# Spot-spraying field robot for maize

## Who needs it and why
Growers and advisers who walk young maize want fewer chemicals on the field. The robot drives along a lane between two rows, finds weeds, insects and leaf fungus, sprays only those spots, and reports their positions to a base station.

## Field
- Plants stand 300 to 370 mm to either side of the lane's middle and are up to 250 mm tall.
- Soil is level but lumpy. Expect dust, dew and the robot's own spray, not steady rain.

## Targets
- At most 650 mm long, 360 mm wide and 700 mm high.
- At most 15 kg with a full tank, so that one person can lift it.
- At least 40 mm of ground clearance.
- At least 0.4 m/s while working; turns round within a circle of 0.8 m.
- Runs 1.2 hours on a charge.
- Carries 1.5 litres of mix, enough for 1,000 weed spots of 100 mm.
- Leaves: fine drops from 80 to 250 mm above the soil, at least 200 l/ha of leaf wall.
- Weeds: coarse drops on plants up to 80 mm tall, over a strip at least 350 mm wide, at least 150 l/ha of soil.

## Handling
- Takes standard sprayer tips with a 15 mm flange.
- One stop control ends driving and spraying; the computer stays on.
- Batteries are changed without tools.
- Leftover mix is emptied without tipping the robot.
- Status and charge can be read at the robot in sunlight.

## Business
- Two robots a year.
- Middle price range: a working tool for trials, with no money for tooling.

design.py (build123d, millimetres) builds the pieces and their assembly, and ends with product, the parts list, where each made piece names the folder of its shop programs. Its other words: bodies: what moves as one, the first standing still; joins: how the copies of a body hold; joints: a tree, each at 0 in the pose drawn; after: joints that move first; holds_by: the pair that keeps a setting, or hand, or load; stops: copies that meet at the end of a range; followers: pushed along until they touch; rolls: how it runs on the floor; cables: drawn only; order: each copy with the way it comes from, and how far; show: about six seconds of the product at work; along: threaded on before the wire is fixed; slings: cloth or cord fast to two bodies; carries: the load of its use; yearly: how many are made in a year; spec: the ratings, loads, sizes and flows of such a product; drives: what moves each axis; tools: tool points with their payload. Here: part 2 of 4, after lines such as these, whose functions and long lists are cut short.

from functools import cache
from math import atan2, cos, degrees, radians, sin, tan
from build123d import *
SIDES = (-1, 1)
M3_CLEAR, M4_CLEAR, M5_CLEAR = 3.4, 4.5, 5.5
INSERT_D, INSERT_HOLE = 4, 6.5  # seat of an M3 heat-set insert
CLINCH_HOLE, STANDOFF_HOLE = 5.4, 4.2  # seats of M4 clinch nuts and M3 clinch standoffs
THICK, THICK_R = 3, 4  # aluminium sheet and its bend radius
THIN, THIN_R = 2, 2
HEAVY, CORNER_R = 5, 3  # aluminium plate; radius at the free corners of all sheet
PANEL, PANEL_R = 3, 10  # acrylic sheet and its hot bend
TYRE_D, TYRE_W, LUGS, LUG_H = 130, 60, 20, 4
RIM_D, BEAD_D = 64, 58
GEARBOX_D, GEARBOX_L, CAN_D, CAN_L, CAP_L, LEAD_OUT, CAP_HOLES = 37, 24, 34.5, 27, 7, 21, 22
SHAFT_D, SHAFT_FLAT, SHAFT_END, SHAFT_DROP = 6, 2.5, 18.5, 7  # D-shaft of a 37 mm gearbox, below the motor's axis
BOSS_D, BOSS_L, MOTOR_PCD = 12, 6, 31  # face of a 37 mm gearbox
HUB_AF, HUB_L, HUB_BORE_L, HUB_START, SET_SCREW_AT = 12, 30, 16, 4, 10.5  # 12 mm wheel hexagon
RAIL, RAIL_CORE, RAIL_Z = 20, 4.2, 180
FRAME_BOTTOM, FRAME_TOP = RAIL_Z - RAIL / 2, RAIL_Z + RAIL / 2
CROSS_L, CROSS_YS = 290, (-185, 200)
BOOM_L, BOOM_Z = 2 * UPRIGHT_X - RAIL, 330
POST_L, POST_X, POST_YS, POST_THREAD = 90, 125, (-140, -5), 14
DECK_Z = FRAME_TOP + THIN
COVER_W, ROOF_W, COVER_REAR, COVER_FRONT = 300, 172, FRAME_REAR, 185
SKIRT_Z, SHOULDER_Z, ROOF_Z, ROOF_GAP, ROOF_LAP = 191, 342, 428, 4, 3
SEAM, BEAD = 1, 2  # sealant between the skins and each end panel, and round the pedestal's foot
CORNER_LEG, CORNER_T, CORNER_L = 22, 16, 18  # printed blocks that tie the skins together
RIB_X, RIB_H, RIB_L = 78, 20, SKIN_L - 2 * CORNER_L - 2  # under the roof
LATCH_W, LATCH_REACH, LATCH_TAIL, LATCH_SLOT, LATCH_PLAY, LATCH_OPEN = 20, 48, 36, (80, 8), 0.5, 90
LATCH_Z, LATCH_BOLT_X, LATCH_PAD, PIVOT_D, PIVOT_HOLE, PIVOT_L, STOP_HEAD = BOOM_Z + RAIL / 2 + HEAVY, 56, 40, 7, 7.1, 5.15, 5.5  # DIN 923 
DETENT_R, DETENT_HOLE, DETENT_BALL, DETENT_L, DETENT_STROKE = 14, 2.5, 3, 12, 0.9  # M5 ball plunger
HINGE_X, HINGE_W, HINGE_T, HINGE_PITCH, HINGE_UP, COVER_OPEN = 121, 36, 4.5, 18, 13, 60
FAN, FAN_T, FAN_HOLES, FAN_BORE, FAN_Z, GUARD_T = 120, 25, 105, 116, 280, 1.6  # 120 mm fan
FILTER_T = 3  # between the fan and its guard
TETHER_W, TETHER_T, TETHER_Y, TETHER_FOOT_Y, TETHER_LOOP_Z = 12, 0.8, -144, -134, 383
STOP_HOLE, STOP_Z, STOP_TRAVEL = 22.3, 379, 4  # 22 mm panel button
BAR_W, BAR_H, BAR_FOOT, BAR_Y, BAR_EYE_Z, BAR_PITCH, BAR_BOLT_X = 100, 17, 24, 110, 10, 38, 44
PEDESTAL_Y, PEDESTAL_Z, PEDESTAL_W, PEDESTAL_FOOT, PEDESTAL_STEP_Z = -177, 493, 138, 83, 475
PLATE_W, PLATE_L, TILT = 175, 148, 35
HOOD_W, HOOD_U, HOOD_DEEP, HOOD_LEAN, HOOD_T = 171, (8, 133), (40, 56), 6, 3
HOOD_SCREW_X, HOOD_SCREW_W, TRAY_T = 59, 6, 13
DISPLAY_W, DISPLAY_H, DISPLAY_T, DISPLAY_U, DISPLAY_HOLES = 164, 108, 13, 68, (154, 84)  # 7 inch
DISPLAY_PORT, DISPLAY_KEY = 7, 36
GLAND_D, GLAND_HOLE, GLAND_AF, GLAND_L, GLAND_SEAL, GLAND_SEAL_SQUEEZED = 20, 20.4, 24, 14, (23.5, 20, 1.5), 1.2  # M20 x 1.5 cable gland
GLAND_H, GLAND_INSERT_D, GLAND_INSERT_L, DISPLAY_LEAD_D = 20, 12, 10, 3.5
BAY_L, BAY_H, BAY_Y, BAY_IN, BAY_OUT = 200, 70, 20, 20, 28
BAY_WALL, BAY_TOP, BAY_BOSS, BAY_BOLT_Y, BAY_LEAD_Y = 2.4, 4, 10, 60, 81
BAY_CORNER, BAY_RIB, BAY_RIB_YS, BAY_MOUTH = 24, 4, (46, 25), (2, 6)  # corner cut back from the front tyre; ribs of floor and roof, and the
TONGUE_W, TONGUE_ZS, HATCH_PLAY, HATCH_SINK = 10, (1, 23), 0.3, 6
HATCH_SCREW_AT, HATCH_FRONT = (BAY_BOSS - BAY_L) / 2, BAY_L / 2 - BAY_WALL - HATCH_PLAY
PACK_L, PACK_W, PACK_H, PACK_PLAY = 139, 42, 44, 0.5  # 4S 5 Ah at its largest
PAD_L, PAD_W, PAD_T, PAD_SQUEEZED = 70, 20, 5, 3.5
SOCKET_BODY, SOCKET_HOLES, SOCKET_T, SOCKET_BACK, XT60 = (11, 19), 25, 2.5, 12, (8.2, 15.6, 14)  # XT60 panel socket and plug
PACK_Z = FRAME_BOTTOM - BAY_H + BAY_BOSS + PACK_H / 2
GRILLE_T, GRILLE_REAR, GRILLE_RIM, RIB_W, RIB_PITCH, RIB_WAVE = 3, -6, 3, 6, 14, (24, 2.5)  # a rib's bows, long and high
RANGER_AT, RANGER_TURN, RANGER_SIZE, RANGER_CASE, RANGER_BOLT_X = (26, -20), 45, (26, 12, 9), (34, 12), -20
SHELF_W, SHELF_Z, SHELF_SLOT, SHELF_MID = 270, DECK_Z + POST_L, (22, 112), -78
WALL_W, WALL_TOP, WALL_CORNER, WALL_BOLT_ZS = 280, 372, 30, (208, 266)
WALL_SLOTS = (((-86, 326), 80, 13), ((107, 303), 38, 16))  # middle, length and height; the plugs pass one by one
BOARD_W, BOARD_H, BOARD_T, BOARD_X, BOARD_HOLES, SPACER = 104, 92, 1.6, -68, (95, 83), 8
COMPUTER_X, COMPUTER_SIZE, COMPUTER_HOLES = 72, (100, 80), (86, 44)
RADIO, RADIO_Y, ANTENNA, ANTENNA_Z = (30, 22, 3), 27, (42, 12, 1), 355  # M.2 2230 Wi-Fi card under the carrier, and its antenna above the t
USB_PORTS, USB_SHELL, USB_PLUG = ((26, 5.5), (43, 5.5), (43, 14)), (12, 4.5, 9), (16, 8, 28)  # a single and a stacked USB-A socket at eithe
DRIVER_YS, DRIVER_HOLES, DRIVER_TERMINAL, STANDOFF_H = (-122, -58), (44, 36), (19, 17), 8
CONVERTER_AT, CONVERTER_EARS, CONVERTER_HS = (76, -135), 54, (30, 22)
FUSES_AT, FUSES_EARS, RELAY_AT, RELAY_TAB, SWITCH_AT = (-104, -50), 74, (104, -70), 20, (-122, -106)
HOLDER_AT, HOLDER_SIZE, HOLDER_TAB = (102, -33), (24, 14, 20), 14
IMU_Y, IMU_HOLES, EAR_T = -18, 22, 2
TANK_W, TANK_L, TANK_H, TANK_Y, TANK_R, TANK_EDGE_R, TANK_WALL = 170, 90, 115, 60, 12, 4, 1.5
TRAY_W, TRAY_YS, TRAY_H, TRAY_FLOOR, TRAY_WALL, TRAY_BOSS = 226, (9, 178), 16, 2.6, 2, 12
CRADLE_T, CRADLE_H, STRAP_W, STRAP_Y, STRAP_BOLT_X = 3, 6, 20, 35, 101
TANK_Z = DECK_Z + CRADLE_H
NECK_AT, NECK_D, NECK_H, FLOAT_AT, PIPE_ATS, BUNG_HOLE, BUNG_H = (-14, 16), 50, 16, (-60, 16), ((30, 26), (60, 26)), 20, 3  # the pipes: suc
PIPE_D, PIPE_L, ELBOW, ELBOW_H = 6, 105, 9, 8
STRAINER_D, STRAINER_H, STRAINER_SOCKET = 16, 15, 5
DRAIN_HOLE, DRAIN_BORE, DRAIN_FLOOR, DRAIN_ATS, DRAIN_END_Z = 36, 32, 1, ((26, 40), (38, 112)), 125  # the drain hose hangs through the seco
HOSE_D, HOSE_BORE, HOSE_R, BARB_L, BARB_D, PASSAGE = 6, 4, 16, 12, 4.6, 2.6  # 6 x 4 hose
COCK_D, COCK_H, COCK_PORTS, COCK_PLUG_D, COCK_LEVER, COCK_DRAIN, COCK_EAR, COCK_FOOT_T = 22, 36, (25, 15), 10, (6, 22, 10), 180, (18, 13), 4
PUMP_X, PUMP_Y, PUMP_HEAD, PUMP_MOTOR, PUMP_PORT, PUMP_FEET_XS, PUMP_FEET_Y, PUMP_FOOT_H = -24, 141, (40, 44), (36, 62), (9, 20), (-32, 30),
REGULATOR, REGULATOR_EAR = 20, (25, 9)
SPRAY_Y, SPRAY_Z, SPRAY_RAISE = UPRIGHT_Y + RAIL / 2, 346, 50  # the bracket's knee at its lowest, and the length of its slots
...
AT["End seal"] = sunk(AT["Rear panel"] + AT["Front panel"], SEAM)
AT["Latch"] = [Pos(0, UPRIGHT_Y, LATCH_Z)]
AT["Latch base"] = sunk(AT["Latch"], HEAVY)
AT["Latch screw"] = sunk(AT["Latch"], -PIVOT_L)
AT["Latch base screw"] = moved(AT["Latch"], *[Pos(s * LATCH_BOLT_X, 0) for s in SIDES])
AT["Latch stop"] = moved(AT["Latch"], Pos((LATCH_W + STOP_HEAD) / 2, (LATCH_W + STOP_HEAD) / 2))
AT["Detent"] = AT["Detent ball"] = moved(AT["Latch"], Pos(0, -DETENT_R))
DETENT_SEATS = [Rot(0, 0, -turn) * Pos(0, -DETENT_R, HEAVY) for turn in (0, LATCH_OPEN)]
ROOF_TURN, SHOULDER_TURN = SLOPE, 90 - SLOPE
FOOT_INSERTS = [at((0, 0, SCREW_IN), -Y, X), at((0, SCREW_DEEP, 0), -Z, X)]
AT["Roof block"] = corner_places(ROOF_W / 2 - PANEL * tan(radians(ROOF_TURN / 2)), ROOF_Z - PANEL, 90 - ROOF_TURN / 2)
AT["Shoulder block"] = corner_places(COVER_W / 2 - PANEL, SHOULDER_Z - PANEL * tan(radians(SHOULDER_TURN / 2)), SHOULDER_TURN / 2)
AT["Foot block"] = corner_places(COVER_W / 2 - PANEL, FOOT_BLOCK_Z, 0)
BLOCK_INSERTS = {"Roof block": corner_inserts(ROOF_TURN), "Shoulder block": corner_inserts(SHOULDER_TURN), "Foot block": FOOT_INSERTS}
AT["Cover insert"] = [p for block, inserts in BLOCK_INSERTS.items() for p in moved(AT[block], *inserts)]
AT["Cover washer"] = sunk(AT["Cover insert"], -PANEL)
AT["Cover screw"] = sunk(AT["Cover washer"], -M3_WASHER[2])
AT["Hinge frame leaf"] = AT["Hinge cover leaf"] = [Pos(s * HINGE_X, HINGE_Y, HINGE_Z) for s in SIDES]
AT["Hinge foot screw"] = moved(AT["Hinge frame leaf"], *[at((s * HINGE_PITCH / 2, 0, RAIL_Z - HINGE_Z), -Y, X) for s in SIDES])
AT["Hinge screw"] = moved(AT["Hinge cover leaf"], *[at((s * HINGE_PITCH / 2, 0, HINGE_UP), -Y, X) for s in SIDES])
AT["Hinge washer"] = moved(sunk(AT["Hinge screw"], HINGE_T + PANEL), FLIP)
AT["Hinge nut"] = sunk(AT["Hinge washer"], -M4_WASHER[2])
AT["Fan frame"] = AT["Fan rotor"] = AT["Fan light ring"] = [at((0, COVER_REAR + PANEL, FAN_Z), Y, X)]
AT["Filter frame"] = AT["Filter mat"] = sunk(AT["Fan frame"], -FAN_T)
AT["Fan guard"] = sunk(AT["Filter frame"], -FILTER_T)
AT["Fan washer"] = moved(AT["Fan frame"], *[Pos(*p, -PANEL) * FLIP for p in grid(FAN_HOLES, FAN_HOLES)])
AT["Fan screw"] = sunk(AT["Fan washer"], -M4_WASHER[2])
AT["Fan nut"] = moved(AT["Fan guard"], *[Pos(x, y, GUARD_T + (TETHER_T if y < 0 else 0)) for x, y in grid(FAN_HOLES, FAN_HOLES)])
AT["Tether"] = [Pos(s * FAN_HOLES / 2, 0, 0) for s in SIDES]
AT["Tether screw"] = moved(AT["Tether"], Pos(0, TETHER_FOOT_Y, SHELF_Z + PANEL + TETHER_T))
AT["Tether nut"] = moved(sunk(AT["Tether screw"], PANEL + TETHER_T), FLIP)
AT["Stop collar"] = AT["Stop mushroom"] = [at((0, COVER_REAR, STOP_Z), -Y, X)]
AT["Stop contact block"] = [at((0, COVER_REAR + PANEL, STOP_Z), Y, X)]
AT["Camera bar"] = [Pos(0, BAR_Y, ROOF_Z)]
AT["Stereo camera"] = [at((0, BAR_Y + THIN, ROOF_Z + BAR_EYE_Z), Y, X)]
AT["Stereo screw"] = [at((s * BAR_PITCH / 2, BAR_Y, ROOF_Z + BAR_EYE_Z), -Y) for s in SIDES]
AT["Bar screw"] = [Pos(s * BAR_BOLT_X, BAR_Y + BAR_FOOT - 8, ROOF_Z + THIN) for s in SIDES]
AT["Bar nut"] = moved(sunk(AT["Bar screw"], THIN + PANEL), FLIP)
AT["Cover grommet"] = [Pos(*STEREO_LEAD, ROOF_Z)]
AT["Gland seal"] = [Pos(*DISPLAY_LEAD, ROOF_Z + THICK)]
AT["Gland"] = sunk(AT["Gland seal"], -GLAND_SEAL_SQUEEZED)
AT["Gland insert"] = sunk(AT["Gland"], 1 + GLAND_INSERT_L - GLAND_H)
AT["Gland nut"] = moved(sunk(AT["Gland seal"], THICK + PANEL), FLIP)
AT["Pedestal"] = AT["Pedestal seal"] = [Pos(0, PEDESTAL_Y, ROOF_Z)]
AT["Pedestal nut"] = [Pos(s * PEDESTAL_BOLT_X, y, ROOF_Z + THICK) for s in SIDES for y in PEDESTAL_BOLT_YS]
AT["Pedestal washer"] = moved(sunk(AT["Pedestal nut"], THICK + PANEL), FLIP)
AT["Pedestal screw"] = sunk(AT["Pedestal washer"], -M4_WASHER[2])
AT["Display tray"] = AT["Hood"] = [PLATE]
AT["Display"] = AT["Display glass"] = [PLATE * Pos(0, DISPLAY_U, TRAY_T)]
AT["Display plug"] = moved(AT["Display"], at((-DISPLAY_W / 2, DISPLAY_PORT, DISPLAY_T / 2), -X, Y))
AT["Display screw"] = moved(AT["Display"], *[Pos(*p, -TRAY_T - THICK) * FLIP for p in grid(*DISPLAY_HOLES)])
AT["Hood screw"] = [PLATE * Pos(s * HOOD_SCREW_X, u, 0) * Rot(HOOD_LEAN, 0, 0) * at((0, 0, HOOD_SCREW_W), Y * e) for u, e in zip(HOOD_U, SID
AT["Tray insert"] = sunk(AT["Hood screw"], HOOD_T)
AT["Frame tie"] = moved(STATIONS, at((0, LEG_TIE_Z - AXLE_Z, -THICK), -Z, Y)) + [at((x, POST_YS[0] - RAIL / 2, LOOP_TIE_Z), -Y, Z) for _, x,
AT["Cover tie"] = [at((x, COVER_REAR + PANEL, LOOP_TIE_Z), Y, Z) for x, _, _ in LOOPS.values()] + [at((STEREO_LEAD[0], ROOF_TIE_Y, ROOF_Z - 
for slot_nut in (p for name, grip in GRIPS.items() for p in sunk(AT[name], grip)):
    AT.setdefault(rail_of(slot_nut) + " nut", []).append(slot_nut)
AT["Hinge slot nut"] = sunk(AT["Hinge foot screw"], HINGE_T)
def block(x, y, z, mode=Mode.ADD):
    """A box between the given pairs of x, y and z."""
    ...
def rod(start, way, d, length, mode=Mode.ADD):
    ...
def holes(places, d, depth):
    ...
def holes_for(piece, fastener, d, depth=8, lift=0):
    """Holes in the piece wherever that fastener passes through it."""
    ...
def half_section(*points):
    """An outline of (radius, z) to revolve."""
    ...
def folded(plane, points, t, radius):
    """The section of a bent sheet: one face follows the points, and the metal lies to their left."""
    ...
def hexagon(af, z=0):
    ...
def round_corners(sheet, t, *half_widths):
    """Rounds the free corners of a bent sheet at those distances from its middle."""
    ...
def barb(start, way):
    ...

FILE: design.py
def make_roof_rib():
    with BuildPart() as rib:
        with BuildSketch():
            Trapezoid(RIB_L, RIB_H, 45, rotation=180, align=(Align.CENTER, Align.MIN))
        extrude(amount=PANEL)
    return rib.part


def make_latch():
    """Its nose swings into the slot of the front panel. One edge meets the stop both shut and open, where the detent's ball drops into a hole."""
    with BuildPart() as latch:
        with BuildSketch():
            with Locations((0, (LATCH_TAIL - LATCH_REACH) / 2)):
                SlotOverall(LATCH_REACH + LATCH_TAIL, LATCH_W, rotation=90)
            Circle(LATCH_PAD / 2)
            with Locations((LATCH_W / 2, 0)):
                Rectangle(LATCH_PAD, 2 * LATCH_PAD, align=(Align.MIN, Align.CENTER), mode=CUT)
        extrude(amount=HEAVY)
        holes([Pos(0, 0, HEAVY)], PIVOT_HOLE, HEAVY)
        holes(DETENT_SEATS, DETENT_HOLE, HEAVY)
    return latch.part


def make_latch_base():
    with BuildPart() as base:
        with BuildSketch():
            SlotCenterToCenter(2 * LATCH_BOLT_X, RAIL - 2)
            RectangleRounded(LATCH_PAD, LATCH_PAD, CORNER_R)
        extrude(amount=HEAVY)
        holes_for("Latch base", "Latch base screw", M5_CLEAR)
        holes_for("Latch base", "Latch", 5)  # M5
        holes_for("Latch base", "Detent", 5)  # M5
        holes_for("Latch base", "Latch stop", 3)  # M3
    return base.part


def corner_outline(turn):
    tips = [Vector(CORNER_LEG, y).rotate(Axis.Z, turn / 2) for y in (0, CORNER_T)]
    with BuildSketch() as outline:
        Polygon((0, 0), *tips, (0, CORNER_T / cos(radians(turn / 2))), *[(-p.X, p.Y) for p in tips[::-1]], align=None)
        fillet(outline.vertices().sort_by(Axis.Y)[0], PANEL_R + 1)
    return outline.sketch

def make_roof_block():
    with BuildPart() as corner:
        extrude(corner_outline(ROOF_TURN), CORNER_L)
        holes(BLOCK_INSERTS["Roof block"], INSERT_D, INSERT_HOLE)
    return corner.part


def make_shoulder_block():
    with BuildPart() as corner:
        extrude(corner_outline(SHOULDER_TURN), CORNER_L)
        holes(BLOCK_INSERTS["Shoulder block"], INSERT_D, INSERT_HOLE)
    return corner.part


def make_foot_block():
    with BuildPart() as corner:
        with BuildSketch():
            with Locations((0, CORNER_T / 2)):
                RectangleRounded(CORNER_T, CORNER_T, 2)
        extrude(amount=CORNER_L)
        holes(FOOT_INSERTS, INSERT_D, INSERT_HOLE)
    return corner.part


def make_camera_bar():
    with BuildPart() as bar:
        extrude(folded(Plane.YZ, [(0, BAR_H), (0, 0), (BAR_FOOT, 0)], THIN, THIN_R), BAR_W / 2, both=True)
        round_corners(bar, THIN, BAR_W / 2)
        holes_for("Camera bar", "Stereo screw", M3_CLEAR)
        holes_for("Camera bar", "Bar screw", M3_CLEAR)
    return bar.part


# ---------------------------------------------------------------- display head
@cache
def make_pedestal():
    knee = Vector(0, PEDESTAL_Z - ROOF_Z)
    with BuildPart() as pedestal:
        extrude(folded(Plane.YZ, [knee + X.rotate(Axis.Z, TILT) * PLATE_L, knee, (0, 0), (PEDESTAL_FOOT, 0)], THICK, THICK_R), PLATE_W / 2, both=True)
        for s in SIDES:  # foot and neck are narrower than the plate
            block((s * PEDESTAL_W / 2, s * PLATE_W), (0, PEDESTAL_FOOT), (0, PEDESTAL_STEP_Z - ROOF_Z), CUT)
        round_corners(pedestal, THICK, PEDESTAL_W / 2, PLATE_W / 2)
        holes_for("Pedestal", "Pedestal nut", CLINCH_HOLE)
        holes_for("Pedestal", "Display screw", M3_CLEAR)
        holes_for("Pedestal", "Gland", GLAND_HOLE)
    return pedestal.part


def make_pedestal_seal():  # a fillet all round the foot, which keeps water from the roof's holes under it
    with BuildPart() as seal:
        for z in (0, BEAD + 0.5):
            with BuildSketch(Plane.XY.offset(z)):
                with Locations((0, (PEDESTAL_FOOT + BEAD) / 2)):
                    RectangleRounded(PEDESTAL_W + 2 * (BEAD - z), PEDESTAL_FOOT + BEAD - 2 * z, CORNER_R + BEAD - z)
        loft()
        add(make_pedestal(), mode=CUT)
        block((CORNER_R - PEDESTAL_W / 2, PEDESTAL_W / 2 - CORNER_R), (10, PEDESTAL_FOOT - CORNER_R), (0, THICK), CUT)
    return seal.part


def hood_section(inset, heights):
    """The hood's side view, its two leaning walls moved in by inset."""
    lean, shift = tan(radians(HOOD_LEAN)), inset / cos(radians(HOOD_LEAN))
    low, high = HOOD_U[0] + shift, HOOD_U[1] - shift
    with BuildSketch(Plane.YZ) as section:
        Polygon((low, 0), (high, 0), (high - lean * heights[1], heights[1]), (low - lean * heights[0], heights[0]), align=None)
    return section.sketch


def make_hood():
    """Top, bottom and right wall; the left side is open for the display's plug."""
    with BuildPart() as hood:
        extrude(hood_section(0, HOOD_DEEP), HOOD_W / 2, both=True)
        room = hood_section(HOOD_T, (HOOD_W, HOOD_W))
        extrude(room, HOOD_W / 2 - HOOD_T, dir=X, mode=CUT)
        extrude(room, HOOD_W / 2, dir=-X, mode=CUT)
        holes_for("Hood", "Hood screw", M3_CLEAR)
    return hood.part


def make_display_tray():
    with BuildPart() as tray:
        extrude(hood_section(HOOD_T, (TRAY_T, TRAY_T)), DISPLAY_W / 2, both=True)
        with BuildSketch():
            with Locations((0, sum(HOOD_U) / 2)):
                RectangleRounded(DISPLAY_W - 22, HOOD_U[1] - HOOD_U[0] - 26, 8)
        extrude(amount=TRAY_T, mode=CUT)
        holes_for("Display tray", "Display screw", M3_CLEAR, THICK + TRAY_T)
        holes_for("Display tray", "Tray insert", INSERT_D, INSERT_HOLE)
    return tray.part


# ---------------------------------------------------------------- battery bays
def bay_outline(plane=Plane.XY, rear=-BAY_L / 2, front=BAY_L / 2, inset=0, top=None):
    """A bay seen from the side, moved in by inset; its lower front corner stands back from the tyre."""
    low, high, slant = inset - BAY_H / 2, BAY_H / 2 - (top or inset), (BAY_L + BAY_H) / 2 - BAY_CORNER - inset * 2 ** 0.5
    with BuildSketch(plane) as outline:
        Polygon((rear + inset, low), (slant + low, low), (front - inset, front - inset - slant), (front - inset, high), (rear + inset, high), align=None)
        fillet(outline.vertices(), max(3 - inset, 0.6))
    return outline.sketch


@cache
def make_battery_box():
    """Open toward the hatch, whose tongues hook into the lip of its front wall."""
    side = Plane((0, 0, -BAY_H / 2), x_dir=Y, z_dir=X)
    back, floor = BAY_WALL - BAY_IN, BAY_BOSS - BAY_H / 2
    room = PACK_L + 2 * PACK_PLAY, PACK_H + PAD_SQUEEZED
    roof = floor + room[1]
    with BuildPart() as box:
        extrude(bay_outline(side.offset(-BAY_IN)), BAY_IN + BAY_OUT)
        extrude(bay_outline(side.offset(back), inset=BAY_WALL, top=BAY_TOP), BAY_OUT - back, mode=CUT)
        with BuildSketch(side.offset(back)):  # a boss for the hatch's screw, ribs that shut the pack in
            with Locations((HATCH_SCREW_AT, 0)):
                RectangleRounded(BAY_BOSS, BAY_BOSS, 2.5)
            for s in SIDES:
                with Locations((s * BAY_RIB_YS[0], floor - BAY_BOSS / 2)):
                    Rectangle(BAY_RIB, BAY_BOSS)
                with Locations((s * BAY_RIB_YS[1], (roof + BAY_H / 2) / 2)):
                    Rectangle(2 * BAY_RIB, BAY_H / 2 - roof)
                with Locations((s * (room[0] + BAY_RIB) / 2, floor - 2)):
                    Rectangle(BAY_RIB, 2 * BAY_BOSS - 4)
        extrude(amount=BAY_OUT - back)
        for x, wider in ((BAY_OUT - BAY_MOUTH[1], 0), (BAY_OUT, 2 * BAY_MOUTH[0])):  # the ribs' lead-in
            with BuildSketch(side.offset(x)):
                with Locations((0, (floor + roof) / 2)):
                    Rectangle(room[0] + wider, room[1] + wider)
        loft(mode=CUT)
        block((BAY_OUT, BAY_OUT + PANEL + GRILLE_T), (BAY_L / 2 - BAY_WALL, BAY_L / 2), (BAY_CORNER + 2 - BAY_H, -3))  # lip
        with BuildSketch(side.offset(BAY_OUT)):
            with Locations(*[(BAY_L / 2, z) for z in TONGUE_ZS]):
                Rectangle(2 * BAY_WALL, TONGUE_W)
        extrude(amount=PANEL + HATCH_PLAY, mode=CUT)
        holes_for("Battery box", "Box insert", INSERT_D, INSERT_HOLE + 1)
        holes_for("Battery box", "Box insert", INSERT_D + 1, HATCH_SINK, lift=HATCH_SINK)  # room for the captive screw's thread
        holes_for("Battery box", "Box screw", M5_CLEAR)
        holes([Pos(0, s * BAY_BOLT_Y, BAY_WALL - BAY_H) for s in SIDES], 6, BAY_WALL)  # for the key, and to drain
        with BuildSketch(Plane.YZ.offset(back)):  # for the XT60 panel socket
            with Locations((-BAY_LEAD_Y, PACK_Z - FRAME_BOTTOM)):
                Rectangle(SOCKET_BODY[0] + 0.6, SOCKET_BODY[1] + 0.6)
                with GridLocations(0, SOCKET_HOLES, 1, 2):
                    Circle(M3_CLEAR / 2)
        extrude(amount=-BAY_WALL, mode=CUT)
    return box.part


def make_left_battery_box():
    with BuildPart() as box:
        add(make_battery_box())
        mirror(about=Plane.YZ, mode=Mode.REPLACE)
    return box.part


def make_hatch():
    with BuildPart() as hatch:
        with BuildSketch():
            add(bay_outline(front=HATCH_FRONT))
            with Locations(*[(HATCH_FRONT, z) for z in TONGUE_ZS]):  # tongues
                Rectangle(BAY_L - 2 * HATCH_FRONT, TONGUE_W - 2 * HATCH_PLAY)
            with Locations((HATCH_SCREW_AT, 0)):  # M3, which keeps the screw captive
                Circle(1.5, mode=CUT)
            with Locations((BAY_L / 4, 0)), GridLocations(RIB_PITCH, 0, 5, 1):  # vents behind the grille
                SlotOverall(BAY_H / 2, 4, rotation=90, mode=CUT)
        extrude(amount=PANEL)
    return hatch.part


def wavy_rib():
    """A strip along y, in six bows to alternate sides."""
    bow, high = RIB_WAVE
    with BuildSketch() as rib:
        with BuildLine():
            for s in SIDES:
                for k in range(-3, 3):
                    SagittaArc((s * RIB_W / 2, k * bow), (s * RIB_W / 2, (k + 1) * bow), high if k % 2 else -high)
                Line((-RIB_W / 2, 3 * s * bow), (RIB_W / 2, 3 * s * bow))
        make_face()
    return rib.sketch


def make_grille():  # cemented to its hatch
    ends, rib = {"rear": GRILLE_REAR, "front": HATCH_FRONT}, wavy_rib()
    with BuildPart() as grille:
        extrude(bay_outline(**ends), GRILLE_T)
        with BuildSketch():
            add(bay_outline(**ends, inset=GRILLE_RIM))
            with Locations(Pos((GRILLE_REAR + BAY_L / 2) / 2, 0) * Rot(0, 0, 45)), GridLocations(RIB_PITCH, 0, 7, 1):
                add(rib, mode=CUT)
        extrude(amount=GRILLE_T, mode=CUT)
    return grille.part


# ---------------------------------------------------------------- inside the cover
def make_shelf():
    with BuildPart() as shelf:
        with BuildSketch():
            with Locations((0, sum(POST_YS) / 2)):
                RectangleRounded(SHELF_W, POST_YS[1] - POST_YS[0] + RAIL - 1, 4)
            with Locations((0, SHELF_MID)):
                SlotOverall(SHELF_SLOT[1], SHELF_SLOT[0], rotation=90, mode=CUT)
        extrude(amount=PANEL)
        holes_for("Shelf", "Shelf screw", M5_CLEAR)
        holes_for("Shelf", "Board spacer", M3_CLEAR)
        holes_for("Shelf", "Tether screw", M4_CLEAR)
    return shelf.part


def make_splash_wall():
    with BuildPart() as wall:
        with BuildSketch() as outline:
            with Locations((0, (DECK_Z + WALL_TOP) / 2)):
                Rectangle(WALL_W, WALL_TOP - DECK_Z)
            chamfer(outline.vertices().group_by(Axis.Y)[-1], WALL_CORNER)
            fillet(outline.vertices(), 4)
            for centre, length, height in WALL_SLOTS:
                with Locations(centre):
                    SlotOverall(length, height, mode=CUT)
        extrude(amount=PANEL)
        holes_for("Splash wall", "Wall screw", M5_CLEAR)
    return wall.part


def make_control_board():
    with BuildPart() as board:
        with BuildSketch():
            Rectangle(BOARD_W, BOARD_H)
            with Locations(*grid(*BOARD_HOLES)):
                Circle(1.6, mode=CUT)
        extrude(amount=BOARD_T)
    return board.part


def make_tank_cradle():
    """A tray under tank, pump, regulator and cock. What is spilt stays inside its rim, and leaves through two grommets in the deck."""
    middle, length = sum(TRAY_YS) / 2 - TANK_Y, TRAY_YS[1] - TRAY_YS[0]
    with BuildPart() as cradle:
        for z, inset, mode in ((0, 0, Mode.ADD), (TRAY_FLOOR, TRAY_WALL, CUT)):
            with BuildSketch(Plane.XY.offset(z)):
                with Locations((0, middle)):
                    RectangleRounded(TRAY_W - 2 * inset, length - 2 * inset, 6 - inset)
            extrude(amount=TRAY_H - z, mode=mode)
        for height, inset in ((CRADLE_H, 10), (TRAY_H, -0.5)):  # a seat and a guide at each corner of the tank
            with BuildSketch():
                RectangleRounded(TANK_W + 2 * CRADLE_T, TANK_L + 2 * CRADLE_T, TANK_R + CRADLE_T)
                RectangleRounded(TANK_W - 2 * inset, TANK_L - 2 * inset, TANK_R - inset, mode=CUT)
                Rectangle(TANK_W - 4 * TANK_R, 2 * TANK_L, mode=CUT)
                Rectangle(2 * TANK_W, TANK_L - 2 * TANK_R, mode=CUT)
            extrude(amount=height)
        bosses = [(p.position.X, p.position.Y - TANK_Y) for p in TRAY_SCREWS]
        with BuildSketch():  # bosses keep the screw holes above what runs along the floor
            with Locations(*bosses):
                Circle(TRAY_BOSS / 2)
            with Locations(AT["Cock"][0].position - AT["Tank"][0].position):  # the cock stands on this one
                Circle(COCK_D / 2 - 2)
        extrude(amount=CRADLE_H)
        holes([Pos(*p, CRADLE_H) for p in bosses], M4_CLEAR, CRADLE_H)
        holes_for("Tank cradle", "Drain grommet", DRAIN_HOLE + 4.6, TRAY_FLOOR - DRAIN_FLOOR, lift=TRAY_FLOOR - DRAIN_FLOOR)
        holes_for("Tank cradle", "Drain grommet", DRAIN_HOLE)
    return cradle.part


def make_tank_strap():
    side, tip, top = TANK_W / 2 + CRADLE_T + 0.5, STRAP_BOLT_X + 7, TANK_H + PAD_SQUEEZED
    with BuildPart() as strap:
        extrude(folded(Plane.XZ, [(-tip, 0), (-side, 0), (-side, top), (side, top), (side, 0), (tip, 0)], THIN, THIN_R), STRAP_W / 2, both=True)
        round_corners(strap, THIN, tip)
        holes_for("Tank strap", "Strap screw", M4_CLEAR)
    return strap.part


# ---------------------------------------------------------------- front end and sensors
def make_spray_bracket():
    """Straddles the lamp. Two screws squeeze its slotted legs against the boom, at any height that the slots allow."""
    inner, outer, rear = SPRAY_BOLT_X - SPRAY_LEG_W / 2, SPRAY_BOLT_X + SPRAY_LEG_W / 2, SPRAY_L - SPRAY_BRIDGE
    drop = SPRAY_Z - BOOM_Z + SPRAY_RAISE + RAIL / 2
    with BuildPart() as bracket:
        extrude(folded(Plane.YZ, [(SPRAY_L, 0), (0, 0), (0, -drop)], THICK, THICK_R), outer, both=True)
        with BuildSketch():
            RectangleRounded(2 * inner, 2 * rear, 8)
            with BuildLine():
                Polyline((outer, rear), (outer, SPRAY_L), (SPRAY_NOSE_W / 2, SPRAY_L), close=True)
            make_face()
            mirror(about=Plane.YZ)
        extrude(amount=-drop, mode=CUT)
        round_corners(bracket, THICK, inner, outer, SPRAY_NOSE_W / 2)
        with BuildSketch(Plane.XZ):
            with Locations((0, BOOM_Z - SPRAY_Z - SPRAY_RAISE / 2)), GridLocations(2 * SPRAY_BOLT_X, 0, 2, 1):
                SlotCenterToCenter(SPRAY_RAISE, M5_CLEAR, rotation=90)
        extrude(amount=-THICK, mode=CUT)
        holes([Pos(x, VALVE_OUT) for x in VALVE_XS], 13.5, THICK)
        holes_for("Spray bracket", "Valve screw", M3_CLEAR)
    return bracket.part


def make_scanner_bracket():
    back = CROSS_YS[1] - RAIL / 2 - SCANNER_Y
    with BuildPart() as bracket:
        with BuildSketch():
            with Locations((0, back)):
                RectangleRounded(SCANNER_BRACKET_W, SCANNER / 2 + 2 - back, CORNER_R, align=(Align.CENTER, Align.MIN))
        extrude(amount=THICK)
        holes_for("Scanner bracket", "Scanner bracket screw", M5_CLEAR)
        holes_for("Scanner bracket", "Scanner screw", M3_CLEAR)
    return bracket.part


def make_lamp_bracket():  # turns the lamp to the ground that the row cameras see
    with BuildPart() as bracket:
        extrude(folded(Plane.YZ, [X.rotate(Axis.Z, LAMP_TILT) * LAMP_L, (0, 0), (0, BOOM_Z + RAIL / 2 - 1 - LAMP_Z)], THICK, THICK_R), LAMP_W / 2, both=True)
        round_corners(bracket, THICK, LAMP_W / 2)
        holes_for("Lamp bracket", "Lamp bracket screw", M5_CLEAR)
        holes_for("Lamp bracket", "Lamp nut", M3_CLEAR)
    return bracket.part


def make_lamp_shield():
    with BuildPart() as shield:
        with BuildSketch():
            RectangleRounded(LAMP_W, SHIELD_W, 4)
        extrude(amount=SHIELD_H)
        with BuildSketch(Plane.XY.offset(SHIELD_T)):
            RectangleRounded(LAMP_W - 2 * SHIELD_WALL, SHIELD_W - 2 * SHIELD_WALL, 2)
        extrude(amount=SHIELD_H, mode=CUT)
        with BuildSketch():  # the lamp lies on the bracket itself
            RectangleRounded(2 * LAMP_EAR + 12, 30, 2)
        extrude(amount=SHIELD_T, mode=CUT)
        holes_for("Lamp shield", "Shield screw", M3_CLEAR)
        block((-LAMP_W / 2, SHIELD_WALL - LAMP_W / 2), (6, 10), (SHIELD_T + 1, SHIELD_H), CUT)  # the lead is laid into this notch
    return shield.part

def make_camera_clamp():  # turns on its one screw, which squeezes it against the upright
    with BuildPart() as clamp:
        with BuildSketch():
            Circle(RAIL / 2)
            Polygon((0, -RAIL / 2), (CLAMP_REACH - CLAMP_PLATE, -CAMERA / 2), (CLAMP_REACH - CLAMP_PLATE, CAMERA / 2), (0, RAIL / 2), align=None)
            Circle(M5_CLEAR / 2, mode=CUT)
        extrude(amount=CLAMP_T)
        block((CLAMP_REACH - CLAMP_PLATE, CLAMP_REACH), (-CAMERA / 2, CAMERA / 2), (0, CAMERA_IN + 8))
        fillet(clamp.edges().filter_by(Axis.Y).filter_by_position(Axis.Z, CLAMP_T - 0.1, CLAMP_T + 0.1), 2)
        holes_for("Camera clamp", "Camera screw", M3_CLEAR)
    return clamp.part


def make_ranger_mount():
    width, depth = RANGER_CASE
    case = [spot(RANGER_FACE, s * width / 2, 0, z) for s, z in ((-1, -depth), (-1, 0), (1, 0), (1, -depth + 0.7))]
    left = RANGER_BOLT_X - 11
    with BuildPart() as mount:
        with BuildSketch():
            Polygon((left, 0), (left, -14), (left + 2, -14), (left + 4, -CLAMP_T), (-6, -CLAMP_T), *[(p.X, p.Y) for p in case[:3]], (case[3].X, 0), align=None)
        extrude(amount=RAIL / 2, both=True)
        with BuildSketch(Plane(RANGER_FACE)):
            Rectangle(RANGER_SIZE[0] + 0.6, RANGER_SIZE[1] + 0.6)
        extrude(amount=-RANGER_SIZE[2], mode=CUT)
        with BuildSketch(Plane(RANGER_FACE)):  # the lead is laid into this notch
            Rectangle(3.5, RAIL / 2, align=(Align.CENTER, Align.MAX))
        extrude(amount=-7, mode=CUT)
        holes_for("Ranger mount", "Ranger screw", M5_CLEAR)
    return mount.part


# ---------------------------------------------------------------- bought: wheels and drives
def carcass(inset):
    """The tyre's section under its lugs, moved in by inset."""
    r, w = TYRE_D / 2 - LUG_H - inset, TYRE_W / 2 - 0.5 - inset
    half = [(BEAD_D / 2, w - 4.5), (RIM_D / 2 + 0.5, w - 4.5), (38, w), (r, w)]
    with BuildSketch(Plane.XZ) as section:
        Polygon(*[(x, -z) for x, z in half], *half[::-1], align=None)
        fillet(section.vertices().group_by(Axis.X)[2], 8 - inset)
        fillet(section.vertices().group_by(Axis.X)[-1], 20 - inset)
    return section.sketch


def make_tyre():
    r, w = TYRE_D / 2, TYRE_W / 2
    hook = [(-3.5, -2.5), (3, -2.5), (3, 3.5), (8.5, 8.5), (8.5, 13), (2.5, 13), (2.5, 11), (-3.5, 6.5)]
    shoulder = [(-8, 13), (-2, 13), (2, 19), (2, w + 1), (-6, w + 1), (-6, 21)]
    with BuildPart() as lugs:
        with BuildSketch(Plane.YZ.offset(r - 18)):
            Polygon(*hook, align=None)
            Polygon(*shoulder, align=None)
        extrude(amount=19)
        extrude(half_section((0, -w), (r + 1, -w), (r + 1, 6), (r - 2.7, 19.5), (r - 8, 26), (r - 16, w - 0.3), (0, w - 0.3)), 12, both=True, mode=Mode.INTERSECT)
        Cylinder(r, 2 * TYRE_W, rotation=(0, 0, 180), mode=Mode.INTERSECT)
        revolve(carcass(1), Axis.Z, mode=CUT)
    with BuildPart() as tyre:
        revolve(carcass(0) - carcass(2.5), Axis.Z)
        with PolarLocations(0, LUGS):
            add([lugs.part, lugs.part.mirror(Plane.XY).rotate(Axis.Z, 180 / LUGS)])
    return tyre.part


def make_tyre_foam():
    with BuildPart() as foam:
        revolve(carcass(2.7), Axis.Z)
    return foam.part


def make_rim():
    lip, bead = RIM_D / 2, BEAD_D / 2
    with BuildPart() as rim:
        revolve(half_section((M4_CLEAR / 2, DISC_IN - 6), (10, DISC_IN - 6), (10, DISC_IN), (bead - 2, DISC_IN), (bead - 2, -27), (lip, -27), (lip, -25), (bead, -25), (bead, 25), (lip, 25),
                             (lip, 27), (bead - 1, 28), (bead - 2, 27), (bead - 2.5, 18), (bead - 5, 16), (bead - 5.5, DISC_IN + DISC_T), (M4_CLEAR / 2, DISC_IN + DISC_T)), Axis.Z)
        extrude(hexagon(HUB_AF + 0.1, DISC_IN), -6, mode=CUT)
        with PolarLocations(16.5, 6):
            Cylinder(5, 20, mode=CUT)
    return rim.part


def make_gearmotor():
    with BuildPart() as motor:
        rod((0, SHAFT_DROP, 0), -Z, GEARBOX_D, GEARBOX_L)
        chamfer(motor.edges().filter_by(GeomType.CIRCLE), 0.5)
        rod((0, SHAFT_DROP, -GEARBOX_L), -Z, CAN_D, CAN_L)
        rod((0, 0, 0), Z, BOSS_D - 0.04, BOSS_L)
        rod((0, 0, BOSS_L), -Z, SHAFT_D + 0.04, BOSS_L + 10.1, CUT)
        holes([Pos(p) for p in MOTOR_HOLES], 3, 6)
        holes([Pos(*p, -GEARBOX_L - CAN_L) * FLIP for p in CAP_SPOTS], 2.5, 6)
    return motor.part


def make_encoder_cap():
    with BuildPart() as cap:
        rod((0, SHAFT_DROP, -GEARBOX_L - CAN_L), -Z, CAN_D + 0.5, CAP_L - 1)
        fillet(cap.edges().sort_by(Axis.Z)[0], 1.2)
        rod((0, SHAFT_DROP, -GEARBOX_L - CAN_L), -Z, 10, CAP_L)
        block((-3.5, 3.5), (SHAFT_DROP + 15, SHAFT_DROP + LEAD_OUT + 2), (-GEARBOX_L - CAN_L - 4.5, -GEARBOX_L - CAN_L))  # cable outlet
        holes_for("Encoder cap", "Encoder screw", 2.9)
    return cap.part


def make_motor_shaft():
    with BuildPart() as shaft:
        rod((0, 0, -10), Z, SHAFT_D - 0.02, 10 + THICK + SHAFT_END)
        chamfer(shaft.edges().sort_by(Axis.Z)[-1], 0.3)
        block((-SHAFT_D, SHAFT_D), (SHAFT_FLAT, SHAFT_D), (BOSS_L + 3, THICK + SHAFT_END), CUT)
    return shaft.part


@cache
def make_ring(outer, bore, height):
    with BuildPart() as ring:
        Cylinder(outer / 2, height, align=UP)
        Cylinder(bore / 2, height, align=UP, mode=CUT)
    return ring.part


# ---------------------------------------------------------------- bought: on the cover
def make_fan_frame():
    with BuildPart() as frame:
        with BuildSketch():
            RectangleRounded(FAN, FAN, 6)
            Circle(FAN_BORE / 2, mode=CUT)
            with Locations(*grid(FAN_HOLES, FAN_HOLES)):
                Circle(M4_CLEAR / 2, mode=CUT)
        extrude(amount=FAN_T)
        with BuildSketch(Plane.XY.offset(FAN_T)):  # motor plate on four struts
            Circle(20)
            with PolarLocations(38, 4, 45):
                Rectangle(44, 4)
        extrude(amount=-3)
        rod((0, 0, FAN_T), -Z, 32, 18)
        rod((0, 0, 7), Z, 3.06, 13, CUT)
    return frame.part


def make_fan_rotor():
    with BuildPart() as blade:
        for z, turn in ((3, 0), (19, 34)):
            with BuildSketch(Plane.XY.offset(z).rotated((0, 0, turn))):
                with BuildLine():
                    ThreePointArc((18.5, -1), (37, 1), (53.5, 11))
                    ThreePointArc((52.8, 14), (36.5, 3.6), (18.5, 1))
                    Line((53.5, 11), (52.8, 14))
                    Line((18.5, 1), (18.5, -1))
                make_face()
        loft()
    with BuildPart() as rotor:
        rod((0, 0, 2), Z, 46, 19)
        fillet(rotor.edges().sort_by(Axis.Z)[0], 1)
        with PolarLocations(0, 9):
            add(blade.part)
        rod((0, 0, 6.9), Z, 34, 15, CUT)
        rod((0, 0, 6.9), Z, 3, 13)
    return rotor.part


def make_fan_light_ring():
    with BuildPart() as ring:
        revolve(half_section((FAN_BORE / 2 - 2, 8), (FAN_BORE / 2, 7), (FAN_BORE / 2, 16), (FAN_BORE / 2 - 2, 15)), Axis.Z)
    return ring.part


def make_filter_frame():  # its mat lies between the fan's struts and the guard
    with BuildPart() as frame:
        with BuildSketch():
            RectangleRounded(FAN, FAN, 6)
            Circle(FAN_BORE / 2, mode=CUT)
            with Locations(*grid(FAN_HOLES, FAN_HOLES)):
                Circle(M4_CLEAR / 2, mode=CUT)
        extrude(amount=FILTER_T)
    return frame.part


def make_filter_mat():
    with BuildPart() as mat:
        Cylinder(FAN_BORE / 2, FILTER_T, align=UP)
    return mat.part


def make_gland():  # its halves close round the lead behind the plug, and its cap squeezes the slit insert onto it
    with BuildPart() as gland:
        rod((0, 0, 0), Z, GLAND_D, GLAND_H)
        fillet(gland.edges().sort_by(Axis.Z)[-1], 4)
        extrude(hexagon(GLAND_AF), 4)
        extrude(hexagon(GLAND_AF, 7), 8)
        rod((0, 0, 0), -Z, GLAND_D, GLAND_L)
        rod((0, 0, -GLAND_L), Z, GLAND_INSERT_D - 2, GLAND_L + GLAND_H, CUT)
        rod((0, 0, GLAND_H - 1), -Z, GLAND_INSERT_D, GLAND_INSERT_L, CUT)
    return gland.part


def make_fan_guard():  # on the inner side
    with BuildPart() as guard:
        with BuildSketch():
            for r in range(56, 10, -9):
                Circle(r + GUARD_T / 2)
                Circle(r - GUARD_T / 2, mode=CUT)
            with PolarLocations(41, 4, 45):
                Rectangle(60, 2 * GUARD_T)
            with Locations(*grid(FAN_HOLES, FAN_HOLES)):
                Circle(4.5)
                Circle(M4_CLEAR / 2, mode=CUT)
        extrude(amount=GUARD_T)
    return guard.part


def make_stop_collar():
    with BuildPart() as collar:
        revolve(half_section((0, -16), (11, -16), (11, 0), (15, 0), (15, 7), (13.5, 9), (7.05, 9), (7.05, 0), (9, 0), (9, -2 - STOP_TRAVEL), (0, -2 - STOP_TRAVEL)), Axis.Z)
    return collar.part


def make_stop_mushroom():
    with BuildPart() as head:
        with BuildSketch(Plane.XZ):
            with BuildLine():
                Polyline((0, 28), (0, -2), (8.9, -2), (8.9, 0), (7, 0), (7, 14), (11, 14), (11, 17), (15, 19), (15, 24.5))
                ThreePointArc((15, 24.5), (8, 27), (0, 28))
            make_face()
        revolve(axis=Axis.Z)
    return head.part


def make_stop_contact_block():
    with BuildPart() as contact:
        rod((0, 0, 0), Z, 30, 15)
        block((-15, 15), (-18, 18), (15, 42))
        rod((0, 0, 0), Z, 22, 15, CUT)
    return contact.part


def make_hinge_frame_leaf():
    half = HINGE_W / 2
    with BuildPart() as leaf:
        block((-half, half), (0, HINGE_T), (-19, 0))
        fillet(leaf.edges().filter_by(Axis.Y).group_by(Axis.Z)[0], 3)
        rod((-half, 0, 0), X, 2 * HINGE_T - 0.2, HINGE_W)
        block((-half / 2, half / 2), (-9, 9), (-5, 9), CUT)
        rod((-half, 0, 0), X, 4, HINGE_W)
        holes_for("Hinge frame leaf", "Hinge foot screw", M4_CLEAR)
    return leaf.part


def make_hinge_cover_leaf():
    half = HINGE_W / 2
    with BuildPart() as leaf:
        block((-half, half), (0, HINGE_T), (5, 19))
        fillet(leaf.edges().filter_by(Axis.Y).group_by(Axis.Z)[-1], 3)
        block((0.1 - half / 2, half / 2 - 0.1), (0, HINGE_T), (0, 5))
        rod((0.1 - half / 2, 0, 0), X, 2 * HINGE_T - 0.2, half - 0.2)
        rod((-half, 0, 0), X, 4.06, HINGE_W, CUT)
        holes_for("Hinge cover leaf", "Hinge screw", M4_CLEAR)
    return leaf.part


def make_tether():  # from the shelf to a fan screw; taut when the cover is open
    guard, eye, shelf = COVER_REAR + PANEL + FAN_T + FILTER_T + GUARD_T, FAN_Z + FAN_HOLES / 2, SHELF_Z + PANEL
    way = [(TETHER_FOOT_Y + 7, shelf), (TETHER_Y, shelf), (TETHER_Y, TETHER_LOOP_Z), (guard + TETHER_T, TETHER_LOOP_Z), (guard + TETHER_T, eye - 7)]
    with BuildPart() as tether:
        extrude(folded(Plane.YZ, way[::-1], TETHER_T, 4), TETHER_W / 2, both=True)
        holes_for("Tether", "Tether screw", M4_CLEAR)
        holes_for("Tether", "Fan nut", M4_CLEAR)
    return tether.part


def make_display():
    with BuildPart() as case:
        with BuildSketch():
            RectangleRounded(DISPLAY_W, DISPLAY_H, 2)
        extrude(amount=DISPLAY_T - 1)
        holes([Pos(p) * FLIP for p in grid(*DISPLAY_HOLES)], 3, 7)
        block((-DISPLAY_W / 2, 7 - DISPLAY_W / 2), (DISPLAY_PORT - 4.2, DISPLAY_PORT + 4.2), (DISPLAY_T / 2 - 1.3, DISPLAY_T / 2 + 1.3), CUT)  # USB-C
        block((-DISPLAY_W / 2 - 2.5, -DISPLAY_W / 2), (DISPLAY_KEY - 7, DISPLAY_KEY + 7), (5, DISPLAY_T - 2))  # side key
    return case.part


def make_display_glass():
    with BuildPart() as glass:
        with BuildSketch(Plane.XY.offset(DISPLAY_T - 1)):
            RectangleRounded(DISPLAY_W - 2, DISPLAY_H - 2, 2)
        extrude(amount=1)
    return glass.part


def make_display_plug():
    with BuildPart() as plug:
        for z, width, height in ((0, 16, 9), (20, 15, 9), (28, 7, 6)):
            with BuildSketch(Plane.XY.offset(z)):
                RectangleRounded(width, height, 2.5)
        loft(ruled=True)
        block((-4.2, 4.2), (-1.32, 1.32), (-6.5, 0))
    return plug.part


def make_stereo_camera():
    with BuildPart() as camera:
        with BuildSketch():
            RectangleRounded(76, 12, 2)
        extrude(amount=18)
        holes([Pos(s * 30, 0, 18) for s in SIDES], 8, 1.5)
        holes([Pos(s * BAR_PITCH / 2, 0) * FLIP for s in SIDES], 3, 6)
    return camera.part


# ---------------------------------------------------------------- bought: electrics
def make_battery():
    with BuildPart() as pack:
        Box(PACK_W, PACK_L, PACK_H)
        fillet(pack.edges().filter_by(Axis.Y), 3)
    return pack.part


def make_pad():
    with BuildPart() as pad:
        Box(PAD_L, PAD_W, PAD_T, align=UP)
    return pad.part


def make_pack_socket():
    with BuildPart() as socket:
        with BuildSketch():
            RectangleRounded(16, SOCKET_HOLES + 9, 4)
        extrude(amount=SOCKET_T)
        with Locations((0, 0, -SOCKET_BACK)):
            Box(*SOCKET_BODY, SOCKET_BACK + 6, align=UP)
        Box(*XT60, align=UP, mode=CUT)
        holes_for("Pack socket", "Socket screw", M3_CLEAR)
    return socket.part


def make_pack_plug():
    with BuildPart() as plug:
        Box(XT60[0] + 0.04, *XT60[1:], align=UP)
        chamfer(plug.edges().filter_by(Axis.Z).group_by(Axis.Y)[0], 2.5)  # keyed
    return plug.part


def make_motor_driver():
    side, end = DRIVER_TERMINAL
    with BuildPart() as driver:
        Box(52, 44, BOARD_T, align=UP)
        holes([Pos(*p, BOARD_T) for p in grid(*DRIVER_HOLES)], 3.2, BOARD_T)
        with GridLocations(2 * side, 0, 2, 1):  # motor and encoder sockets
            Box(9, 20, 12, align=UP)
        with GridLocations(0, 2 * end, 1, 2):  # supply and serial sockets
            Box(13, 8, 12, align=UP)
        Box(21, 20, 4, align=UP)
        with GridLocations(4, 0, 6, 1):
            Box(1, 20, 13, align=UP)
    return driver.part


def make_inertial_unit():
    with BuildPart() as unit:
        Box(IMU_HOLES + 8, 16, BOARD_T, align=UP)
        holes([Pos(s * IMU_HOLES / 2, 0, BOARD_T) for s in SIDES], 3.2, BOARD_T)
        block((-6, 6), (-7, -1), (0, 9))
        block((-2.5, 2.5), (2, 6), (0, 3))
    return unit.part


def make_converter(height):
    with BuildPart() as converter:
        with BuildSketch():
            SlotCenterToCenter(CONVERTER_EARS, 10)
        extrude(amount=EAR_T)
        Box(42, 40, height, align=UP)
        with Locations((0, -8, height)), GridLocations(5, 0, 8, 1):
            Box(2.5, 24, 4, align=DOWN, mode=CUT)
        holes([Pos(s * CONVERTER_EARS / 2, 0, EAR_T) for s in SIDES], M4_CLEAR, EAR_T)
    return converter.part


def make_fuse_block():
    with BuildPart() as fuses:
        with BuildSketch():
            SlotCenterToCenter(FUSES_EARS, 10, rotation=90)
        extrude(amount=EAR_T)
        Box(36, 62, 26, align=UP)
        holes([Pos(0, s * FUSES_EARS / 2, EAR_T) for s in SIDES], M4_CLEAR, EAR_T)
        with Locations(*[AT["Fuse block"][0].inverse() * p for p in AT["Fuse"]]):
            Box(14.5, 0.7, 7, align=DOWN, mode=CUT)
    return fuses.part


def make_fuse():
    with BuildPart() as fuse:
        Box(19, 5, 12, align=UP)
        Box(14.5, 0.74, 6.5, align=DOWN)
    return fuse.part


def make_fuse_holder():
    with BuildPart() as holder:
        Box(*HOLDER_SIZE, align=UP)
        block((-6, 6), (0, HOLDER_TAB + 6), (0, EAR_T))
        holes([Pos(0, HOLDER_TAB, EAR_T)], M4_CLEAR, EAR_T)
        with Locations((0, 0, HOLDER_SIZE[2])):
            Box(14.5, 0.7, 7, align=DOWN, mode=CUT)
    return holder.part


def make_stop_relay():
    with BuildPart() as relay:
        Box(28, 28, 26, align=UP)
        block((-6, 6), (0, RELAY_TAB + 6), (0, EAR_T))
        holes([Pos(0, RELAY_TAB, EAR_T)], M4_CLEAR, EAR_T)
    return relay.part


def make_main_switch():  # its lever hangs under the deck's left edge
    with BuildPart() as switch:
        Box(20, 30, 22, align=UP)
        rod((0, 0, 0), -Z, 12, 11)
        rod((0, 0, -8), Vector(0, 0.17, -0.98), 4, 20)
    return switch.part

def make_computer():
    with BuildPart() as computer:
        Box(*COMPUTER_SIZE, BOARD_T, align=UP)
        holes([Pos(*p, BOARD_T) for p in grid(*COMPUTER_HOLES)], 3.2, BOARD_T)
        block((-30, 30), (-20, 20), (0, 10))
        with GridLocations(4, 0, 15, 1):
            Box(1.2, 40, 26, align=UP)
        with Locations(*USB_SOCKETS):
            Box(14, 8.6, 13, align=DOWN)
            Box(*USB_SHELL[:2], USB_SHELL[2] + 0.5, align=DOWN, mode=CUT)
        block((-50, -38), (-18, -6), (0, 12))  # supply terminal
        with Locations((0, RADIO_Y)):
            Box(*RADIO, align=DOWN)
    return computer.part


def make_antenna():
    with BuildPart() as antenna:
        Box(*ANTENNA, align=UP)
    return antenna.part


def make_usb_plug():
    with BuildPart() as plug:
        with BuildSketch():
            RectangleRounded(*USB_PLUG[:2], 2)
        extrude(amount=USB_PLUG[2])
        Box(USB_SHELL[0], USB_SHELL[1] + 0.04, USB_SHELL[2], align=DOWN)
    return plug.part


def make_scanner():
    with BuildPart() as scanner:
        with BuildSketch():
            RectangleRounded(SCANNER, SCANNER, 8)
        extrude(amount=23)
        rod((0, 0, 23), Z, 46, 18)
        fillet(scanner.edges().sort_by(Axis.Z)[-1], 3)
        holes([Pos(p) * FLIP for p in grid(SCANNER_HOLES, SCANNER_HOLES)], 3, 6)
    return scanner.part


def make_uv_lamp():
    with BuildPart() as lamp:
        Box(2 * LAMP_EAR + 10, 12, EAR_T, align=UP)
        Box(68, 26, 10, align=UP)
        with Locations((0, 0, 10)), GridLocations(20, 0, 3, 1):
            Cone(7, 5, 3, align=UP)
        holes([Pos(s * LAMP_EAR, 0, EAR_T) for s in SIDES], M3_CLEAR, EAR_T)
    return lamp.part


def make_row_camera():
    with BuildPart() as camera:
        with BuildSketch():
            RectangleRounded(CAMERA, CAMERA, 4)
        extrude(amount=CAMERA_L)
        rod((0, 0, CAMERA_L), Z, 15, 12)
        holes([Pos(0, 0, CAMERA_L + 12)], 11, 1)
        holes([Pos(s * CAMERA_HOLES / 2, 0) * FLIP for s in SIDES], 3, 6)
    return camera.part


def make_ranger():
    with BuildPart() as ranger:
        with Locations((0, 0, -RANGER_SIZE[2])):
            Box(*RANGER_SIZE[:2], RANGER_SIZE[2] - 1.5, align=UP)
        with Locations((0, 0, -0.3)), GridLocations(11, 0, 2, 1):
            Cylinder(4.5, 2, align=DOWN)
        holes([Pos(s * 5.5, 0) for s in SIDES], 7, 1.2)
    return ranger.part


# ---------------------------------------------------------------- bought: liquid circuit
def make_tank():
    """A plain blow-moulded can, closed below the level of its liquid. The bungs' three holes are cut in its top with a step drill as it is fitted"""
    with BuildPart() as tank:
        with BuildSketch():
            RectangleRounded(TANK_W, TANK_L, TANK_R)
        extrude(amount=TANK_H)
        fillet(tank.edges().filter_by(Plane.XY), TANK_EDGE_R)
        offset(amount=-TANK_WALL, mode=CUT)
        rod((*NECK_AT, TANK_H), Z, NECK_D, NECK_H)
        holes([Pos(*NECK_AT, TANK_H + NECK_H)], NECK_D - 5, NECK_H + TANK_WALL)
        holes([Pos(*p, TANK_H) for p in (FLOAT_AT, *PIPE_ATS)], BUNG_HOLE, TANK_WALL)
    return tank.part


def make_tank_cap():
    with BuildPart() as cap:
        revolve(half_section((0.5, 0), (NECK_D / 2, 0), (NECK_D / 2, -12), (NECK_D / 2 + 3, -12), (NECK_D / 2 + 3, 2), (4, 2), (4, 6), (0.5, 6)), Axis.Z)
        with Locations((0, 0, -5)), PolarLocations(NECK_D / 2 + 3, 12):
            Box(2, 3, 14)
    return cap.part


def make_float_switch():
    with BuildPart() as switch:
        revolve(half_section((0, -100), (9, -100), (9, -82), (3, -82), (3, 3), (0, 3)), Axis.Z)
    return switch.part


def make_bung():  # drawn unsqueezed
    with BuildPart() as bung:
        revolve(half_section((2.7, -5), (9.5, -5), (11, -TANK_WALL - 0.5), (10.6, -TANK_WALL), (10.6, 0), (13, 0), (13, BUNG_H), (2.7, BUNG_H)), Axis.Z)
    return bung.part


def make_dip_pipe():
    """Its elbow stops on the bung. One draws from the floor; the other leads the return down, which stirs the mix."""
    port = Vector(0, 0, ELBOW_H)
    with BuildPart() as pipe:
        rod((0, 0, 0), Z, ELBOW, ELBOW_H + 4)
        rod((0, 0, 0), -Z, PIPE_D, PIPE_L)
        chamfer(pipe.edges().sort_by(Axis.Z)[0], 0.5)
        rod(port, Y, HOSE_BORE, ELBOW / 2)
        barb(port + Y * (ELBOW / 2), Y)
        rod(port + Z * 2, -Z, HOSE_BORE, ELBOW_H + 2 + PIPE_L, CUT)
        rod(port, Y, PASSAGE, ELBOW / 2 + BARB_L, CUT)
    return pipe.part


def make_strainer():  # comes out with pipe and bung for cleaning; the mesh over its windows is left out
    r, socket = STRAINER_D / 2, PIPE_D / 2 - 0.02
    with BuildPart() as strainer:
        revolve(half_section((socket, 0), (socket + 2, 0), (r, -STRAINER_SOCKET - 2), (r, -STRAINER_H), (r - 1.5, -STRAINER_H), (r - 1.5, -STRAINER_SOCKET - 3),
                             (HOSE_BORE / 2, -STRAINER_SOCKET - 1), (HOSE_BORE / 2, -STRAINER_SOCKET), (socket, -STRAINER_SOCKET)), Axis.Z)
        with Locations((0, 0, -STRAINER_H)), PolarLocations(r, 6):
            Box(6, 4, 2, align=UP, mode=CUT)
    return strainer.part


def make_cock():
    """Stands on its foot under the cover, where nothing brushes it. Lever forward: to the spray head; to the left: shut; backward: to the drain hose, through which the pump empties the tank."""
    inlet, outlet = (Vector(0, 0, z) for z in COCK_PORTS)
    with BuildPart() as cock:
        with BuildSketch():
            RectangleRounded(COCK_EAR[0] + 6, 2 * COCK_EAR[1] + 12, 5, align=(Align.MIN, Align.CENTER))
        extrude(amount=COCK_FOOT_T)
        rod((0, 0, 0), Z, COCK_D, COCK_H)
        block((COCK_LEVER[0] / 2, 7), (-7, 7), (COCK_H, COCK_H + 4))  # the lever's stop
        for port, way in ((inlet, -X), (outlet, Y), (outlet, -Y)):
            rod(port, way, HOSE_BORE, COCK_D / 2)
            barb(port + way * (COCK_D / 2), way)
        for port, way in ((inlet, -X), (outlet, Y), (outlet, -Y)):
            rod(port, way, PASSAGE, COCK_D / 2 + BARB_L, CUT)
        rod(outlet - Z * 6, Z, COCK_PLUG_D + 0.06, inlet.Z - outlet.Z + 12, CUT)
        rod(inlet, Z, COCK_LEVER[0] + 0.06, COCK_H - inlet.Z, CUT)
        holes_for("Cock", "Cock screw", M4_CLEAR)
    return cock.part


def make_cock_plug():
    """The inlet feeds its waist, and a groove under the lever leads from there to one outlet."""
    (width, length, height), (inlet, outlet), r = COCK_LEVER, COCK_PORTS, COCK_PLUG_D / 2
    with BuildPart() as plug:
        revolve(half_section((0, outlet - 5.95), (r, outlet - 5.95), (r, inlet - 2), (r / 2, inlet - 2), (r / 2, inlet + 2), (r, inlet + 2), (r, inlet + 5.95), (width / 2, inlet + 5.95), (width / 2, COCK_H + 0.5), (0, COCK_H + 0.5)), Axis.Z)
        with BuildSketch(Plane.XY.offset(COCK_H + 0.5)):
            with Locations((0, (length - width / 2) / 2)):
                SlotOverall(length + width / 2, width, rotation=90)
        extrude(amount=height)
        block((-1.75, 1.75), (1.5, r), (outlet - 2, inlet), CUT)
    return plug.part


def make_pump():
    (w, h), (y, z) = PUMP_HEAD, PUMP_PORT
    with BuildPart() as pump:
        Box(w, h, h, align=UP)
        fillet(pump.edges().filter_by(Axis.X).group_by(Axis.Z)[-1], 10)
        rod((-w / 2, 0, h / 2), -X, *PUMP_MOTOR)
        block((PUMP_FEET_XS[0] - 6, PUMP_FEET_XS[1] + 6), (-PUMP_FEET_Y - 5, PUMP_FEET_Y + 5), (0, EAR_T))
        for s in SIDES:
            barb((w / 2, s * y, z), X)
            rod((0, s * y, z), X, PASSAGE, w / 2 + BARB_L, CUT)
        rod((0, 0, z - 4), Z, 2 * y + 8, 8, CUT)
        holes_for("Pump", "Pump screw", M4_CLEAR)
    return pump.part


def make_regulator():  # in at the left, out at the right, and over its sprung poppet to the return at the rear; the poppet is left out
    half, foot = REGULATOR / 2, TANK_Z - REGULATOR_AT.Z
    with BuildPart() as regulator:
        Box(REGULATOR, REGULATOR, REGULATOR)
        rod((0, 0, half), Z, 14, 16)
        rod((0, 0, half + 16), Z, REGULATOR, 8)  # knob
        block((half - 3, half), (-half, half), (foot, 0))
        block((half - 3, REGULATOR_EAR[0] + 6), (-REGULATOR_EAR[1] - 6, REGULATOR_EAR[1] + 6), (foot, foot + EAR_T))
        for way in (X, -X, -Y):
            barb(way * half, way)
            rod((0, 0, 0), way, PASSAGE, half + BARB_L, CUT)
        Cylinder(4, 8, mode=CUT)
        holes_for("Regulator", "Regulator screw", M4_CLEAR)
    return regulator.part


def make_valve():
    """Three valves on one gallery, with their coils to the rear and their outlets below."""
    inlet, travel = Vector(-VALVE_W / 2, -VALVE_GALLERY, VALVE_BODY / 2), PLUNGER_L + VALVE_LIFT
    with BuildPart() as valve:
        Box(VALVE_W, VALVE_BODY, VALVE_BODY, align=UP)
        chamfer(valve.edges().filter_by(Axis.X).group_by(Axis.Z)[-1].sort_by(Axis.Y)[-1], 4)
        barb(inlet, -X)
        for x in VALVE_XS:
            rod((x, -VALVE_BODY / 2, inlet.Z), -Y, COIL_D, COIL_L)
            rod((x, 0, 0), -Z, R14_D, STUB_L)  # R1/4
            rod((x, 0, -STUB_L), Z, PASSAGE, STUB_L + inlet.Z + 2, CUT)
        with Locations(*VALVE_SEATS):
            Cylinder(6, 7, align=UP, mode=CUT)
            Cylinder(PLUNGER_D / 2 + 0.05, travel, align=UP, mode=CUT)
            Cylinder(PASSAGE / 2 + 0.2, VALVE_SEAT + 2, align=DOWN, mode=CUT)
        rod(inlet - X * BARB_L, X, PASSAGE, BARB_L + VALVE_W / 2 + VALVE_PITCH, CUT)
        holes([Pos(p) * FLIP for p in VALVE_HOLES], 3, 7)
    return valve.part


def make_valve_plunger():
    with BuildPart() as plunger:
        Cylinder(PLUNGER_D / 2, PLUNGER_L, align=UP)
    return plunger.part


def make_nozzle_body():
    """The fixed part of a swivel, sealed on its stub with PTFE tape. The liquid runs down its cheek and along the spindle, whose lock nut squeezes the barrel."""
    half, cheek, bridge = SWIVEL_W / 2 + 0.05, 6, SWIVEL_D / 2 + 1
    duct = Vector(0, -half - cheek / 2, (bridge + SWIVEL_DROP) / 2)
    with BuildPart() as body:
        extrude(hexagon(17, SWIVEL_DROP - 1), STUB_THREAD + 1)
        block((-6, 6), (-half - cheek, half), (bridge, SWIVEL_DROP))
        block((-6, 6), (-half - cheek, -half), (0, bridge))
        rod((0, -half, 0), -Y, SWIVEL_D - 1, cheek)
        rod((0, -half, 0), Y, SPINDLE_D, 2 * half)
        with BuildSketch(Plane.XZ.offset(-half)):  # lock nut
            RegularPolygon(6, 6, major_radius=False)
        extrude(amount=-4)
        rod((0, 0, SWIVEL_DROP), Z, R14_D, STUB_THREAD, CUT)  # Rp1/4
        rod((0, 0, duct.Z - 2), Z, HOSE_BORE, SWIVEL_DROP, CUT)
        rod(duct - Y * 2, Y, PASSAGE, 2 - duct.Y, CUT)
        rod(duct + Z * 2, -Z, 3, duct.Z + 4, CUT)
        rod((0, duct.Y, 0), Y, PASSAGE, -duct.Y, CUT)
        rod((0, 0, -SPINDLE_D / 2), Z, 3, SPINDLE_D, CUT)
    return body.part
